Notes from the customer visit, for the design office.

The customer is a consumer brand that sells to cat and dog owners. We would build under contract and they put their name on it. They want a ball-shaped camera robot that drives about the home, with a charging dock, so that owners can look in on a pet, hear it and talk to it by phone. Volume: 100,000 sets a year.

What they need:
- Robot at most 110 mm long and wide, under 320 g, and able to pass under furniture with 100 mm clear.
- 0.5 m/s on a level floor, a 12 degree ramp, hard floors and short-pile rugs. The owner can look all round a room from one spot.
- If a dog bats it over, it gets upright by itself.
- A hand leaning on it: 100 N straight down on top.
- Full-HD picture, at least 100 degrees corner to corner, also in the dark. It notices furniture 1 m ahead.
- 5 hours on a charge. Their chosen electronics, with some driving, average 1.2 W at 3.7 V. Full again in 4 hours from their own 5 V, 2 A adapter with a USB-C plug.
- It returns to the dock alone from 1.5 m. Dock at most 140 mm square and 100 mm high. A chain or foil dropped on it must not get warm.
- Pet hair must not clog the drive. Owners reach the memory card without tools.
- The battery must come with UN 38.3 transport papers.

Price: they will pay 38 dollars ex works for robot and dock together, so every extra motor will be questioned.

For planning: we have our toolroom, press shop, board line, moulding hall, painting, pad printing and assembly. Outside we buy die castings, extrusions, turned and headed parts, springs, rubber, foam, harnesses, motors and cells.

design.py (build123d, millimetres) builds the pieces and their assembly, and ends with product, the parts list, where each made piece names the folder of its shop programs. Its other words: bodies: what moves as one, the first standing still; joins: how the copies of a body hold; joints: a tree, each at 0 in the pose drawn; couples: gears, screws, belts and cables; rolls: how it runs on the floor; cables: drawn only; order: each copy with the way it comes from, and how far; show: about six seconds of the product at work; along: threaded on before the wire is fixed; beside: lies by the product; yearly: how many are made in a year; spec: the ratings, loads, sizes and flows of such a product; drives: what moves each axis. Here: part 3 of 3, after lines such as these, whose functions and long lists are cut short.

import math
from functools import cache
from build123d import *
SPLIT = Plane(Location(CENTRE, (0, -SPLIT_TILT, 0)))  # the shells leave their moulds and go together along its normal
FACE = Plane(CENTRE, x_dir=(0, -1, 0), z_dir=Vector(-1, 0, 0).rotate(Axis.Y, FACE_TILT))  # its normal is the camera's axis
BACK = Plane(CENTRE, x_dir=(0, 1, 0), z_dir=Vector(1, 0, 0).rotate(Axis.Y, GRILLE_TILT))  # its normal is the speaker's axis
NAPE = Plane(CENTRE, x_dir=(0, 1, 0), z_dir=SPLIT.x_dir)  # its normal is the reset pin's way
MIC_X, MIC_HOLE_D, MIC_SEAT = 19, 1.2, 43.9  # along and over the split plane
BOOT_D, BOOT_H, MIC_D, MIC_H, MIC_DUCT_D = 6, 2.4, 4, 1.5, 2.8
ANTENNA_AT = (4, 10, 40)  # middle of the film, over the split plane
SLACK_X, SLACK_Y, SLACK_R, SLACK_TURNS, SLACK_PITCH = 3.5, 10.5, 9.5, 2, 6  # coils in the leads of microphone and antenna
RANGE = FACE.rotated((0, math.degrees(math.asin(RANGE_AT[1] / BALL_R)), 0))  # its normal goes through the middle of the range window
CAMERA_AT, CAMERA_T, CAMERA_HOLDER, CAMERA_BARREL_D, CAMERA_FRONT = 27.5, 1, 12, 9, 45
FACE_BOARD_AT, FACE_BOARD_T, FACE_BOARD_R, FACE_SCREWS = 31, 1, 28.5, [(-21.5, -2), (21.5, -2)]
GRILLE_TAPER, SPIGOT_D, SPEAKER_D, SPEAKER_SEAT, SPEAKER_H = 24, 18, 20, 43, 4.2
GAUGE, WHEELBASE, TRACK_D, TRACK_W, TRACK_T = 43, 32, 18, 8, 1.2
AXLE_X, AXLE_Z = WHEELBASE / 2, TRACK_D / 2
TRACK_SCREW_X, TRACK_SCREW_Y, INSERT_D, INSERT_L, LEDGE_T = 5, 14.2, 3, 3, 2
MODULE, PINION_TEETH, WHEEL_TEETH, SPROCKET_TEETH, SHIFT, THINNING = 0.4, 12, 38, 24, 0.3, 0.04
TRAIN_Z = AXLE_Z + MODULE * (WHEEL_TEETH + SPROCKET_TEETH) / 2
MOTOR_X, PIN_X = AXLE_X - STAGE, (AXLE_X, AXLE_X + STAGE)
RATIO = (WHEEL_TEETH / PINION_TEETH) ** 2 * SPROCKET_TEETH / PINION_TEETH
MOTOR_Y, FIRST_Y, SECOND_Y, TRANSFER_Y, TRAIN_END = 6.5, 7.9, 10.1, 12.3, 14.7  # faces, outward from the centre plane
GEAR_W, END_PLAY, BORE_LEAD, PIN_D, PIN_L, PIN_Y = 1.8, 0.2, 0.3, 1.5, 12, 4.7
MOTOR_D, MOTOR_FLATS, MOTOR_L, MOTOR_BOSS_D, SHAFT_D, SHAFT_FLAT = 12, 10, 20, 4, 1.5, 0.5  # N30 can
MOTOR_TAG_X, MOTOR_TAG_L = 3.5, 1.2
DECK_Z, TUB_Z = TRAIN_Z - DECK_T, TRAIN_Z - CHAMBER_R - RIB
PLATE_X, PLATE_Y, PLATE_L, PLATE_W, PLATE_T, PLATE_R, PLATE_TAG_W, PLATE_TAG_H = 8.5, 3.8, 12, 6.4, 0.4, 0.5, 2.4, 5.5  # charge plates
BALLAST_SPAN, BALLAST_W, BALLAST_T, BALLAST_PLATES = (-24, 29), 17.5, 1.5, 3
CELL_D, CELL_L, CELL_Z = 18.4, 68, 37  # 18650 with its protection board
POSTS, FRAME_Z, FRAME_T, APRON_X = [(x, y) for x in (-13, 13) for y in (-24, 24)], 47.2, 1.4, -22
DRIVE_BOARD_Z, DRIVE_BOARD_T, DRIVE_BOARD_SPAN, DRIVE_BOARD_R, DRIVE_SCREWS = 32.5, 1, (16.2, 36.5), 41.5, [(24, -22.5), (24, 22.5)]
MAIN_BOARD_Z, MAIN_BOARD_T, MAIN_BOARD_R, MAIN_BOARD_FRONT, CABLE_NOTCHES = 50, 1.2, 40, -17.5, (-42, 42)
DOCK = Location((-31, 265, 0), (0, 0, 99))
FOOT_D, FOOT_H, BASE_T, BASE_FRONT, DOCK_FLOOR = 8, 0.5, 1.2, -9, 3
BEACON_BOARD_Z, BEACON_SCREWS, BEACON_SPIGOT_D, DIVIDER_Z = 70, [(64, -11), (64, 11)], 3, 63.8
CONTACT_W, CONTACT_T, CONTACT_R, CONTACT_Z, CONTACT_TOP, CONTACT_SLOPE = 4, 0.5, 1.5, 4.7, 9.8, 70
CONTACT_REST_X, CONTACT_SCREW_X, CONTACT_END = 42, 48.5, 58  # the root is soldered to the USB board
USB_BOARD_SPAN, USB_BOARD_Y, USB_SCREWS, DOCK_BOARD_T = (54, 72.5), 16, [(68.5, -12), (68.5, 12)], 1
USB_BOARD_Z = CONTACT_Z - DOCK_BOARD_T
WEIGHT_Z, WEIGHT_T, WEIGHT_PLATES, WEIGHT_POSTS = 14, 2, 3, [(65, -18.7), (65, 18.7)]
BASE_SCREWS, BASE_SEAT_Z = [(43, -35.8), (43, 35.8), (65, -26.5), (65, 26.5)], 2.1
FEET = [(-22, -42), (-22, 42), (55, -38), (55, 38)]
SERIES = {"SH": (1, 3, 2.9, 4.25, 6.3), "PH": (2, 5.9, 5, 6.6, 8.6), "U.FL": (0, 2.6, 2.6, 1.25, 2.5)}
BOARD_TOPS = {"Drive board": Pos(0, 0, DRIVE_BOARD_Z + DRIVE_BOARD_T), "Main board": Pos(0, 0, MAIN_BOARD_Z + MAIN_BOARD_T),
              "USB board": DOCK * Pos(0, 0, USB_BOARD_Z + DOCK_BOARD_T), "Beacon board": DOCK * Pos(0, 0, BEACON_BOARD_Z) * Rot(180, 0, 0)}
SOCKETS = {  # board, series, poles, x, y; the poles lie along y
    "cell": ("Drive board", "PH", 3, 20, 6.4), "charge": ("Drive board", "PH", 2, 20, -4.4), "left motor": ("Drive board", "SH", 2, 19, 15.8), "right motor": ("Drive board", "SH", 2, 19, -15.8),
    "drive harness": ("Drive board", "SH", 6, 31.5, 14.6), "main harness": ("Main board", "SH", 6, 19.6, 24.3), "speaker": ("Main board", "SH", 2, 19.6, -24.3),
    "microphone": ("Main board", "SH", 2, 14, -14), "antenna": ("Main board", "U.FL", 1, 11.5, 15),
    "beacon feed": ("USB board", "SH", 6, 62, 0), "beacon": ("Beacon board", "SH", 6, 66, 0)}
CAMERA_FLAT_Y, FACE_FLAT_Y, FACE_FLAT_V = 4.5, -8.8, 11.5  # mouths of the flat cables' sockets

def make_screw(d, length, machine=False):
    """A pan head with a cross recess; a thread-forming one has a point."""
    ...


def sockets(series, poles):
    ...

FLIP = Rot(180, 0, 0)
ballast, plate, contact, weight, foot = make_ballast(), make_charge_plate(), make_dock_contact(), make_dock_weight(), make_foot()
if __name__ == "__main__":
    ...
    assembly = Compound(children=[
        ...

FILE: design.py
        *[DOCK * Pos(0, 0, WEIGHT_Z + k * WEIGHT_T) * weight for k in range(WEIGHT_PLATES)],  # Dock weight
        *[DOCK * Pos(*at, FOOT_H) * foot for at in FEET],  # Foot
        *[DOCK * Pos(*at, DIVIDER_Z) * FLIP * make_screw(1.7, 12) for at in BEACON_SCREWS],  # Beacon screw
        *[DOCK * Pos(*at, USB_BOARD_Z + DOCK_BOARD_T) * make_screw(1.4, 4) for at in USB_SCREWS],  # USB board screw
        *[DOCK * Pos(*at, WEIGHT_Z + WEIGHT_PLATES * WEIGHT_T) * make_screw(2, 10) for at in WEIGHT_POSTS],  # Weight screw
        *[DOCK * Pos(CONTACT_SCREW_X, y, CONTACT_Z + CONTACT_T) * make_screw(1.7, 4) for y in (-PLATE_Y, PLATE_Y)],  # Contact screw
        *[DOCK * Pos(*at, BASE_SEAT_Z) * FLIP * make_screw(1.7, 5) for at in BASE_SCREWS],  # Base screw
    ])


# ---------------------------------------------------------------- product
def made(name, material, finish, **more):
    return {name: {"folder": name.lower().replace(" ", "_"), "material": material, "finish": finish, **more}}


def copies(name, count):
    return [f"{name}-{k + 1}" for k in range(count)]


def put(names, way=(0, 0, 1), travel=60):
    return {"put": [names] if isinstance(names, str) else names, "from": list(way), "travel": travel}


def first_in(name):
    return {"put": [name]}


def kind(series, poles):
    return series if poles == 1 else f"{series}{poles}"


def copy_of(name, half):
    """The name of a connector's socket or plug."""
    _, series, poles, _, _ = SOCKETS[name]
    return f"{kind(series, poles)} {half}-{sockets(series, poles).index(name) + 1}"


def on_board(board, half):
    return [copy_of(name, half) for name, row in SOCKETS.items() if row[0] == board]


def fitted(board, way, *more):
    """A board with its sockets soldered on."""
    return {"group": board.lower(), "steps": [first_in(f"{board}-1"), put(on_board(board, "socket"), way, 10), *more]}


def cable(d, colour, points, on=Location()):
    """Through (point, direction) pairs."""
    frame = Plane(on)
    return {"d": d, "finish": f"{colour} rubber", "through": [["body", [round(c, 2) for c in frame.from_local_coords(at)],
                                                               [round(c, 3) for c in (frame.from_local_coords(way) - frame.origin).normalized()]] for at, way in points]}


def pole(name, k, into=True):
    """Where a wire enters pole k of a plug, in the frame of the robot or of the dock."""
    board, series, poles, x, y = SOCKETS[name]
    pitch, mated, way = SERIES[series][0], SERIES[series][4], -1 if board == "Beacon board" else 1
    top = BOARD_TOPS[board].position.Z + way * mated
    return (x, y + pitch * (k - (poles - 1) / 2), top), (0, 0, -way if into else way)


def slack(side, start, end_z):
    """A lead's coil in the hatch, from the angle start down to end_z: it lets the cap lie beside the robot while it is plugged in."""
    quarters = [Plane(Location((SLACK_X, side * SLACK_Y, end_z + SLACK_PITCH * (SLACK_TURNS - k / 4)), (0, 0, start + side * 90 * k))) for k in range(4 * SLACK_TURNS + 1)]
    return [(tuple(at.origin + at.x_dir * SLACK_R), tuple(at.y_dir * side * math.tau * SLACK_R - at.z_dir * SLACK_PITCH)) for at in quarters]


def leads():
    x, back, up, down, tag_x, stop = (1, 0, 0), (-1, 0, 0), (0, 0, 1), (0, 0, -1), PLATE_X + PLATE_L / 2, MOTOR_L - MOTOR_Y + MOTOR_TAG_L / 2
    out = []
    for k, colour in enumerate(("red", "black")):
        side = 2 * k - 1
        (px, py, pz), _ = charge = pole("charge", k)
        out.append(cable(0.9, colour, [((tag_x + 0.5, side * PLATE_Y, 8.2), (0, -side, 0.5)), ((tag_x + 0.4, side * 0.6, TUB_Z + 0.6), up), ((tag_x + 0.4, side * 0.6, TRAIN_Z + 2), up),
                                       ((px - 6.4, py, pz - 4), up), ((px - 6.4, py, pz), up), ((px - 3.2, py, pz + 3.2), x), charge]))
        for name, turn in (("left motor", 1), ("right motor", -1)):
            (px, py, pz), _ = plug = pole(name, k)
            lane, run = turn * (TRAIN_END + 3.3) + side * 0.4, TRAIN_Z + (6 if turn > 0 else 4.8)  # the right motor's leads pass under the cell
            out.append(cable(0.6, colour, [((turn * MOTOR_X + side * MOTOR_TAG_X, turn * stop, TRAIN_Z + 0.9), (0, turn, 0.5)), ((turn * MOTOR_X + side * MOTOR_TAG_X, turn * (TRAIN_END + 1.6), TRAIN_Z + 1.6), (0, turn, 0.4)),
                                           ((turn * MOTOR_X + side * MOTOR_TAG_X + 0.5, lane + turn * 0.5, TRAIN_Z + 3.4), (0.4, 0, 1)), ((turn * MOTOR_X + side * MOTOR_TAG_X + 3, lane, run - side * 0.4), (1, 0, 0.2)),
                                           *([((8, lane, run), x)] if turn < 0 else []), ((px - 4.8, lane, DRIVE_BOARD_Z - 0.6), (0.1, 0, 1)), ((px - 4.8, py, pz), up),
                                           ((px - 2.4, py, pz + 2.4), x), plug]))
        (px, py, pz), _ = plug = pole("speaker", k)
        terminal = tuple(BACK.from_local_coords((-6.8, side * 1.5, SPEAKER_SEAT - 2.5)))
        out.append(cable(0.6, colour, [(terminal, (-0.5, -1, 0.1)), ((33.5, -16 + side * 0.4, 41), (-0.6, -0.7, 0.5)), ((27, py, MAIN_BOARD_Z), up), ((25.6, py, pz), (-0.2, 0, 1)), ((22.4, py, pz + 2.6), back), plug]))
        (px, py, pz), _ = plug = pole("microphone", k)
        capsule = tuple(SPLIT.from_local_coords((MIC_X, side * 0.8, MIC_SEAT - BOOT_H + 0.3)))
        out.append(cable(0.5, colour, [(capsule, tuple(-SPLIT.z_dir)), *slack(-1, 20, pz + 6 - side * 0.4), plug]))
    for k, colour in enumerate(("red", "black", "yellow")):
        (px, py, pz), _ = plug = pole("cell", k)
        out.append(cable(1, colour, [((7.3 - 0.9 * k, CELL_L / 2 - 1, CELL_Z + 5.8 + 0.9 * k), (0.5, -1, 0.3)), ((9.2, POSTS[-1][1], CELL_Z + 5.8 + 1.1 * k), (0.1, -1, 0)),
                                     ((px - 6, py + 2, pz + 2.4), (0.7, -0.6, 0.3)), ((px - 3, py, pz + 3.2), x), plug]))
    for k, colour in enumerate(("red", "white", "green", "blue", "black", "black")):
        (px, py, pz), _ = plug = pole("main harness", k)
        out.append(cable(0.6, colour, [pole("drive harness", k, False), ((27.4, py, MAIN_BOARD_Z - 1), up), ((25.6, py, pz), (-0.2, 0, 1)), ((22.4, py, pz + 2.6), back), plug]))
        (px, py, pz), _ = plug = pole("beacon", k)
        out.append(cable(0.6, colour, [pole("beacon feed", k, False), ((61, py, 15), (-0.4, 0, 1)), ((54, py, 28), up), ((54, py, 56), up), ((57, py, 59), x), ((60, py, 56), down),
                                       ((60, py, 27), down), ((63, py, 24), x), ((px, py, 27), up), plug], DOCK))  # folded in the tower, with 85 mm to spare
    film, (*_, jack_x, jack_y) = tuple(SPLIT.from_local_coords(Vector(ANTENNA_AT) + Vector(6, -0.5, -2))), SOCKETS["antenna"]
    out.append(cable(0.8, "black", [(film, tuple(-SPLIT.z_dir)), *slack(1, -70, 57), ((jack_x, jack_y - 3, MAIN_BOARD_Z + MAIN_BOARD_T + 1.8), (0, 1, 0))]))
    mouth = MAIN_BOARD_Z + MAIN_BOARD_T + 1
    loop = lambda y: [((-24.4, y, 56), up), ((-23.5, y, 63), (0.3, 0, 1)), ((-18, y, 67), x), ((-13, y, 63), down), ((-17.5, y, 58.5), (-1, 0, -0.3)), ((-22, y, mouth + 2.6), down),
                      ((-19.5, y, mouth), x), ((MAIN_BOARD_FRONT + 0.5, y, mouth), x)]  # 35 mm to spare, to be plugged from above
    for edge in (-1, 0, 1):  # the flat cables of 16 and 12 cores, each by its middle and its edges
        y = CAMERA_FLAT_Y + 3.75 * edge
        out.append(cable(0.3, "#c87a28", [(tuple(FACE.from_local_coords((-y, 8, CAMERA_AT - 0.5))), tuple(FACE.y_dir)), *loop(y)]))
        y = FACE_FLAT_Y + 2.75 * edge
        out.append(cable(0.3, "white", [(tuple(FACE.from_local_coords((-y, FACE_FLAT_V, FACE_BOARD_AT - 1))), tuple(-FACE.y_dir)), ((-26.2, y, mouth + 0.6), x), *loop(y)]))
    return out


WHITE, BLACK, SMOKED, GREY = "#f6f6f4 plastic", "#17171a plastic", "#0b0b0d plastic", "#3a3b3e plastic"
MOTOR = "brushed DC motor N30, 3.7 V, 13500 rpm, 0.3 mN m rated, 1.4 mN m and 0.7 A at stall, with suppression capacitor"

UP, DOWN, LIFT, AHEAD, ASTERN = Vector(0, 0, 1), Vector(0, 0, -1), SPLIT.z_dir, FACE.z_dir, BACK.z_dir
DOCK_FRONT = Plane(DOCK).x_dir * -1
DRIVES = [("left", 1, -1), ("right", 2, 1)]  # name, number of its copies, side
DOCK_COPIES = [*[f"{name}-1" for name in ("Dock body", "Dock base", "Beacon window", "Tower cap", "Light pipe", "Beam divider", "Beacon board", "USB board")],
               *copies("Dock contact", 2), *copies("Dock weight", WEIGHT_PLATES), *copies("Foot", 4), *copies("Beacon screw", 2), *copies("USB board screw", 2),
               *copies("Contact screw", 2), *copies("Weight screw", 2), *copies("Base screw", 4),
               *[name for board in ("USB board", "Beacon board") for half in ("socket", "plug") for name in on_board(board, half)]]


def hinge(name, side, x, y, z):
    return {"name": name, "type": "hinge", "on": "body", "moves": name, "at": [-side * x, side * y, z], "axis": [0, -1, 0]}


def train_steps(name, n, side):
    out = (0, side, 0)
    return [{"group": f"{name} train", "steps": [first_in(f"Motor plate-{n}"), put([f"Gear pin-{2 * n - 1}", f"Gear pin-{2 * n}"], out, 10),
                                                 put([f"Motor can-{n}", f"Motor rotor-{n}"], (0, -side, 0), 10), put(f"Pinion-{n}", out, 8),
                                                 *[put(f"{gear} gear-{n}", out, 15) for gear in ("First", "Second", "Transfer")]]},
            put(f"@{name} train", UP, 25)]


def track_steps(name, n, side):
    out = (0, side, 0)
    return [{"group": f"{name} track module", "steps": [first_in(f"Track carrier-{n}"), put([f"Sprocket-{n}", f"Idler-{n}"], out, 15), put(f"Track-{n}", out, 15),
                                                        *[put([f"{piece}-{2 * n - 1}", f"{piece}-{2 * n}"], out, 20) for piece in ("Hub cap", "Axle")]]},
            put(f"@{name} track module", DOWN, 25)]


product = {
    "name": "Spherical pet camera robot with charging dock",
    "yearly": 100000,
    "pieces": {
        **made("Bowl", "ABS", WHITE), **made("Belly", "ABS", WHITE), **made("Visor", "PC", SMOKED), **made("Cap", "ABS", WHITE), **made("Crest", "ABS", WHITE),
        **made("Lens ring", "ABS", "#2c2c30 plastic"), **made("Lens window", "acrylic", "clear"), **made("Range window", "PC", "#1d1a1e plastic"),
        **made("Heart lens", "PC", "#8cc4f4 plastic"), **made("Status lens", "PC", "#4a1316 plastic"), **made("Grille", "ABS", GREY), **made("Reset bezel", "ABS", GREY),
        **made("Microphone boot", "silicone", "black rubber"), **made("Gear case", "PA6-GF30", BLACK), **made("Chassis", "PC-ABS", GREY), **made("Frame", "ABS", BLACK),
        **made("Baffle", "ABS", BLACK), **made("Light seal", "foam", "black rubber"), **made("Cell pad", "foam", "black rubber"),
        **made("Pinion", "acetal (POM)", WHITE), **made("First gear", "PA6", "#e9e2c8 plastic"), **made("Second gear", "acetal (POM)", WHITE), **made("Transfer gear", "PA6", "#e9e2c8 plastic"),
        **made("Sprocket", "acetal (POM)", GREY), **made("Idler", "acetal (POM)", GREY), **made("Track", "rubber EPDM", "#2b2c2f rubber"), **made("Track carrier", "PC-ABS", BLACK),
        **made("Motor plate", "acetal (POM)", BLACK), **made("Hub cap", "acetal (POM)", GREY),
        **made("Axle", "bolt steel 23MnB4", "blackened steel"), **made("Ballast", "steel DC01", "zinc steel"), **made("Charge plate", "brass C260", "gold"),
        **made("Heat spreader", "aluminium 1050-H14", "aluminium"),
        **made("Drive board", "FR4", "green"), **made("Main board", "FR4", "green"), **made("Face board", "FR4", "black"), **made("Range board", "FR4", "black"),
        **made("Dock body", "ABS", WHITE), **made("Dock base", "ABS", WHITE), **made("Beacon window", "PC", SMOKED), **made("Tower cap", "ABS", WHITE),
        **made("Light pipe", "PC", "#58d840 plastic"), **made("Beam divider", "ABS", BLACK), **made("Dock contact", "phosphor bronze", "gold", flexible=True),
        **made("Dock weight", "steel DC01", "zinc steel"), **made("USB board", "FR4", "green"), **made("Beacon board", "FR4", "green"),
        "Motor can": {"bought": MOTOR, "material": "steel", "finish": "zinc steel", "grams": 6.5},
        "Motor rotor": {"bought": MOTOR, "material": "steel", "finish": "steel", "grams": 2.5},
        "Gear pin": {"bought": f"ISO2338 {PIN_D}x{PIN_L}"},
        "Insert": {"bought": f"INSERT M2x{INSERT_L}"},
        "Cell": {"bought": "lithium-ion cell 18650, 3.7 V 2500 mAh, with protection board, thermistor and plug", "finish": "#2f6fc4 plastic", "grams": 47},
        "Camera": {"bought": "camera module 1920 x 1080, 118 degree M8 lens, switched infrared-cut filter, 3.3 V 0.25 W", "finish": "#1b1d22 plastic", "grams": 5},
        "Speaker": {"bought": "speaker 20 mm, 8 ohm 1 W, with adhesive gasket", "finish": "blackened steel", "grams": 3},
        "Microphone": {"bought": "electret microphone 4 x 1.5, -42 dB", "finish": "aluminium", "grams": 0.1},
        "Antenna": {"bought": "self-adhesive film antenna, 2.4 and 5 GHz, with U.FL lead", "finish": BLACK, "grams": 0.4},
        # The memory card lies in the main board's hinged holder, under the cap, and is no piece of its own here
        "Processor": {"bought": "camera processor 800 MHz with memory, QFN-88, 0.6 W", "finish": BLACK, "grams": 0.3},
        "Thermal pad": {"bought": "soft thermal pad 10 x 10 x 1.5, 3 W/mK", "material": "silicone", "finish": "#7fa7c9 rubber", "grams": 0.3},
        **{f"{kind(series, poles)} {half}": {"bought": f"Hirose U.FL {half}" if poles == 1 else f"JST {series} {half}, {poles} poles, {SERIES[series][0]} A", "grams": round(0.04 * poles * SERIES[series][0] ** 2 + 0.02, 2),
                                             "finish": "gold" if poles == 1 else WHITE} for _, series, poles, _, _ in SOCKETS.values() for half in ("socket", "plug")},
        "Stack socket": {"bought": "socket strip 1.27 mm, 2 x 2 poles, 4.4 mm high, 1 A", "finish": BLACK, "grams": 0.06},
        "Stack header": {"bought": "board stacker 1.27 mm, 2 x 2 pins, 5 mm post, 1 A", "finish": BLACK, "grams": 0.08},
        "Foot": {"bought": f"FOOT {FOOT_D}x{FOOT_H}"},
        "Track screw": {"bought": "ISO7045 M2x5"},  # with a locking patch
        **{name: {"bought": f"TAPPING {size}"} for size, names in {
            "2x6": ["Lid screw", "Belly screw", "Visor screw"], "2x8": ["Bowl screw", "Frame screw"], "2x10": ["Weight screw"], "1.4x4": ["USB board screw"], "1.7x4": ["Contact screw"],
            "1.7x5": ["Drive board screw", "Camera screw", "Spreader screw", "Base screw"], "1.7x10": ["Baffle screw"], "1.7x12": ["Beacon screw"]}.items() for name in names},
    },
    "bodies": {"body": ["Bowl-1"], **{f"{name} {part}": pieces for name, n, _ in DRIVES for part, pieces in {
        "sprocket": [f"Sprocket-{n}", f"Hub cap-{2 * n - 1}"], "idler": [f"Idler-{n}", f"Hub cap-{2 * n}"], "transfer gear": [f"Transfer gear-{n}"],
        "second gear": [f"Second gear-{n}"], "first gear": [f"First gear-{n}"], "rotor": [f"Motor rotor-{n}", f"Pinion-{n}"]}.items()}},
    "joins": [
        ["Crest-1", "Cap-1", "glue"], ["Cap-1", "Visor-1", "snap"], ["Microphone boot-1", "Cap-1", "press"], ["Microphone-1", "Microphone boot-1", "press"], ["Antenna-1", "Cap-1", "glue"],
        *[[f"{name}-1", "Visor-1", "glue"] for name in ("Lens ring", "Range window", "Heart lens", "Status lens")], ["Lens window-1", "Lens ring-1", "glue"],
        ["Grille-1", "Bowl-1", "glue"], ["Speaker-1", "Grille-1", "glue"], ["Reset bezel-1", "Bowl-1", "glue"], ["Light seal-1", "Baffle-1", "glue"], ["Cell pad-1", "Frame-1", "glue"],
        ["Processor-1", "Main board-1", "solder"], *[[name, "Belly-1", "glue"] for name in copies("Charge plate", 2)],
        ["Thermal pad-1", "Processor-1", "glue"],  # it clings by its own tack
        *[[name, "Gear case-1", "press"] for name in copies("Insert", 4)],  # knurled, and melted in
        *[[f"Pinion-{n}", f"Motor rotor-{n}", "press"] for n in (1, 2)], *[[f"Axle-{k}", f"Track carrier-{(k + 1) // 2}", "press"] for k in range(1, 5)],
        *[[name, f"Motor plate-{n}", "press"] for n in (1, 2) for name in (f"Motor can-{n}", f"Gear pin-{2 * n - 1}", f"Gear pin-{2 * n}")],
        *[[f"Hub cap-{2 * n - k}", f"{wheel}-{n}", "press"] for n in (1, 2) for k, wheel in ((1, "Sprocket"), (0, "Idler"))],
        ["Stack socket-1", "Face board-1", "solder"], ["Stack header-1", "Range board-1", "solder"], ["Stack header-1", "Stack socket-1", "press"], ["Range board-1", "Baffle-1", "glue"],
        *[[copy_of(name, "socket"), f"{row[0]}-1", "solder"] for name, row in SOCKETS.items()],
        *[[copy_of(name, "plug"), copy_of(name, "socket"), "press"] for name in SOCKETS],  # held by the connector's friction lock, and unplugged by hand
        ["Beacon window-1", "Dock body-1", "glue"], ["Tower cap-1", "Dock body-1", "glue"], ["Light pipe-1", "Tower cap-1", "glue"],
        *[[name, "USB board-1", "solder"] for name in copies("Dock contact", 2)],  # for the current; a screw into the base takes the spring's force
        *[[name, "Dock body-1" if x < BASE_FRONT else "Dock base-1", "glue"] for name, (x, _) in zip(copies("Foot", 4), FEET)],
    ],
    "joints": [joint for name, _, side in DRIVES for joint in (
        hinge(f"{name} sprocket", side, AXLE_X, GAUGE / 2, AXLE_Z), hinge(f"{name} idler", side, -AXLE_X, GAUGE / 2, AXLE_Z),
        hinge(f"{name} transfer gear", side, PIN_X[0], TRANSFER_Y, TRAIN_Z), hinge(f"{name} second gear", side, PIN_X[1], SECOND_Y, TRAIN_Z),
        hinge(f"{name} first gear", side, PIN_X[0], FIRST_Y, TRAIN_Z), hinge(f"{name} rotor", side, MOTOR_X, MOTOR_Y, TRAIN_Z))],
    "couples": [couple for name, n, _ in DRIVES for couple in (
        {"follows": f"{name} idler", "drive": f"{name} sprocket", "between": [f"Idler-{n}", f"Sprocket-{n}"], "belt": f"Track-{n}"},  # toothed, 14 to 14
        {"follows": f"{name} transfer gear", "drive": f"{name} sprocket", "ratio": -SPROCKET_TEETH / WHEEL_TEETH, "between": [f"Transfer gear-{n}", f"Sprocket-{n}"]},
        {"follows": f"{name} second gear", "drive": f"{name} transfer gear", "ratio": -WHEEL_TEETH / PINION_TEETH, "between": [f"Second gear-{n}", f"Transfer gear-{n}"]},
        {"follows": f"{name} first gear", "drive": f"{name} second gear", "ratio": -WHEEL_TEETH / PINION_TEETH, "between": [f"First gear-{n}", f"Second gear-{n}"]},
        {"follows": f"{name} rotor", "drive": f"{name} first gear", "ratio": -WHEEL_TEETH / PINION_TEETH, "between": [f"Pinion-{n}", f"First gear-{n}"]})],
    "drives": [{"joint": f"{name} sprocket", "by": [f"Motor can-{n}", f"Motor rotor-{n}"], "rated": round(0.0003 * 0.8 * RATIO, 4), "peak": round(0.0014 * 0.8 * RATIO, 3), "speed": 3840}
               for name, n, _ in DRIVES],
    "rolls": {"along": [-1, 0, 0], "wheels": [[f"{name} sprocket", f"Sprocket-{n}"] for name, n, _ in DRIVES]},
    "beside": DOCK_COPIES,  # the dock is one screwed unit that stands apart on the floor
    # Rails. Dock: 5 V 2 A from the USB-C socket to the beacon (4 lamps, 0.15 A in pulses; 6 wires, SH6) and, through a transistor switch, to the two contacts.
    #     The switch closes only while the dock finds the robot's 10k across the contacts; a key or foil across them gets 0.5 mA.
    #   Charge: 5 V 1.2 A from the charge plates (2 wires, PH2) to the BQ25601, a switching charger with power path (1 A, about 3 hours), which also feeds the system.
    #     It loses 0.5 W; with the system's 1.2 W the inside stands about 15 K over the room. Its power-good line tells the controller that the robot is docked.
    #   Cell: 3.7 V, 2 A at most (3 wires with the thermistor, PH3), through a 2 A fuse, to the motor bridges, the 3.3 V regulator and the charger's power path.
    #   System: 3.4 to 4.3 V, 0.4 A (harness of 6 wires, with the serial link and the key), to the 3.3 V and 1 V converters, the amplifier and the microphone's own 2.8 V regulator.
    #   Face: 3.3 V, 0.15 A (flat cable of 12) to night lamps (50 mA each), heart, status lamps, front receiver and, over the board stacker, the range sensor.
    # Left and right motor, 0.7 A at stall: a DRV8837 bridge of 1.8 A each, limited by its shunt and shorted to brake; 2 wires each, SH2.
    # Heading: gyro on the drive board; there are no encoders. Camera: flat cable of 16; a third DRV8837, on the main board, throws its infrared-cut filter (0.13 A pulses).
    # Four more infrared receivers sit on the main board. Speaker and microphone: 2 wires each, SH2. Antenna: coaxial lead, U.FL.
    # Stop: the recessed key, a lost link or a stall makes the controller put the bridges to sleep. It backs onto the dock at rated torque at most, and brakes at power-good.
    "cables": leads(),
    # Each plug comes on its lead. The charge lead is soldered to its tags on the bench, before the ballast goes in, and its plug goes up the chimney as the belly goes on.
    # The flat cables come plugged into camera and face board, and their free ends are plugged once the main board is screwed down. The beacon's lead hangs out of the tower,
    # and is plugged with the base laid beside it; so are microphone and antenna with the cap. Each track is stretched over its drums
    "order": [
        {"group": "drive block", "steps": [first_in("Gear case-1"), put(copies("Insert", 4), DOWN, 10), *[step for drive in DRIVES for step in train_steps(*drive)],
                                           put("Chassis-1", UP, 30), put(copies("Lid screw", 4), UP, 35)]},
        first_in("Bowl-1"),
        put("Grille-1", ASTERN, 15), {"put": ["Speaker-1"], "path": [list(ASTERN * -15), [0, 0, 50]]},
        put("@drive block"), put(copies("Bowl screw", 4), LIFT),
        {"group": "belly", "steps": [first_in("Belly-1"), put(copies("Charge plate", 2), DOWN, 10), *[put(name, UP, 20) for name in copies("Ballast", BALLAST_PLATES)]]},
        put("@belly", DOWN, 25), put(copies("Belly screw", 2), DOWN, 20),
        fitted("Drive board", UP), put("@drive board"), put(copies("Drive board screw", 2)), put("Cell-1"), put(on_board("Drive board", "plug"), UP, 20), put("Reset bezel-1", LIFT, 20),
        {"group": "head", "steps": [first_in("Frame-1"), put("Cell pad-1", DOWN, 20),
                                    {"group": "face", "steps": [first_in("Baffle-1"), put("Light seal-1", AHEAD, 10),
                                                                {"group": "face board", "steps": [first_in("Face board-1"), put("Stack socket-1", AHEAD, 10)]}, put("@face board", AHEAD * -1, 15),
                                                                {"group": "range board", "steps": [first_in("Range board-1"), put("Stack header-1", AHEAD * -1, 10)]}, put("@range board", AHEAD, 15),
                                                                put("Camera-1", AHEAD * -1, 25), put(copies("Camera screw", 2), AHEAD * -1, 15)]},
                                    put("@face", AHEAD, 20), put(copies("Baffle screw", 2), (-1, 0, 0), 25)]},
        put("@head"),
        fitted("Main board", UP, put("Processor-1", UP, 10), put("Thermal pad-1", UP, 10)),
        put("@main board", UP, 30), put(copies("Frame screw", 4), UP, 30), put("Heat spreader-1", UP, 25), put(copies("Spreader screw", 2), UP, 25),
        put([copy_of("main harness", "plug"), copy_of("speaker", "plug")], UP, 20),
        {"group": "visor", "steps": [first_in("Visor-1"), put("Lens ring-1", AHEAD, 10), put("Lens window-1", AHEAD, 10), put("Range window-1", RANGE.z_dir, 10),
                                     {"put": ["Heart lens-1", "Status lens-1"], "path": [list(NAPE.z_dir * 5), list(LIFT * -45)]}]},
        put("@visor", LIFT), put(copies("Visor screw", 3), UP, 20), put([copy_of("microphone", "plug"), copy_of("antenna", "plug")], UP, 25),
        {"group": "cap", "steps": [first_in("Cap-1"), put("Crest-1", LIFT * -1, 30),
                                   {"group": "microphone", "steps": [first_in("Microphone boot-1"), put("Microphone-1", LIFT * -1, 8)]}, put("@microphone", LIFT * -1, 40),
                                   {"put": ["Antenna-1"], "path": [[0, -3, 0], list(LIFT * -35)]}]},
        put("@cap", LIFT, 30),
        *[step for drive in DRIVES for step in track_steps(*drive)], put(copies("Track screw", 4), DOWN, 20),
        put("Dock body-1", UP, 20), put("Beacon window-1", DOCK_FRONT, 25),
        {"group": "beacon", "steps": [first_in("Tower cap-1"), put("Light pipe-1", DOWN, 25), fitted("Beacon board", DOWN), put("@beacon board", DOWN, 20),
                                      put("Beam divider-1", DOWN, 25), put(copies("Beacon screw", 2), DOWN, 20), put(on_board("Beacon board", "plug"), DOWN, 10)]},
        put("@beacon", UP, 35),
        {"group": "dock base", "steps": [first_in("Dock base-1"), fitted("USB board", UP, put(copies("Dock contact", 2), UP, 10)), put("@usb board", UP, 25),
                                         put([*copies("USB board screw", 2), *copies("Contact screw", 2)], UP, 20),
                                         *[put(name, UP, 15) for name in copies("Dock weight", WEIGHT_PLATES)], put(copies("Weight screw", 2), UP, 20), put(on_board("USB board", "plug"), UP, 20)]},
        put("@dock base", DOWN, 30), put(copies("Base screw", 4), DOWN, 15), put(copies("Foot", 4), DOWN, 10),
    ],
    "show": [{"light": True, "seconds": 0.6}, {"move": {"roll": 70}, "seconds": 1.2}, {"move": {"roll": 40}, "seconds": 0.8}, {"move": {"roll": 150}, "seconds": 1.4},
             {"move": {"roll": 0}, "seconds": 2}],
    "spec": {"grams": 282, "volts": 3.7, "watts": 1.2, "run_hours": 5, "size": [None, None, 89.2],
             "loads": [{"on": "Cap-1", "newtons": 100, "way": [0, 0, -1], "at": [0, 0, 89]},  # a hand leans on it
                       *[{"joint": f"{name} sprocket", "newton_metres": round(0.0014 * RATIO, 3)} for name, _, _ in DRIVES]]},  # stall
}
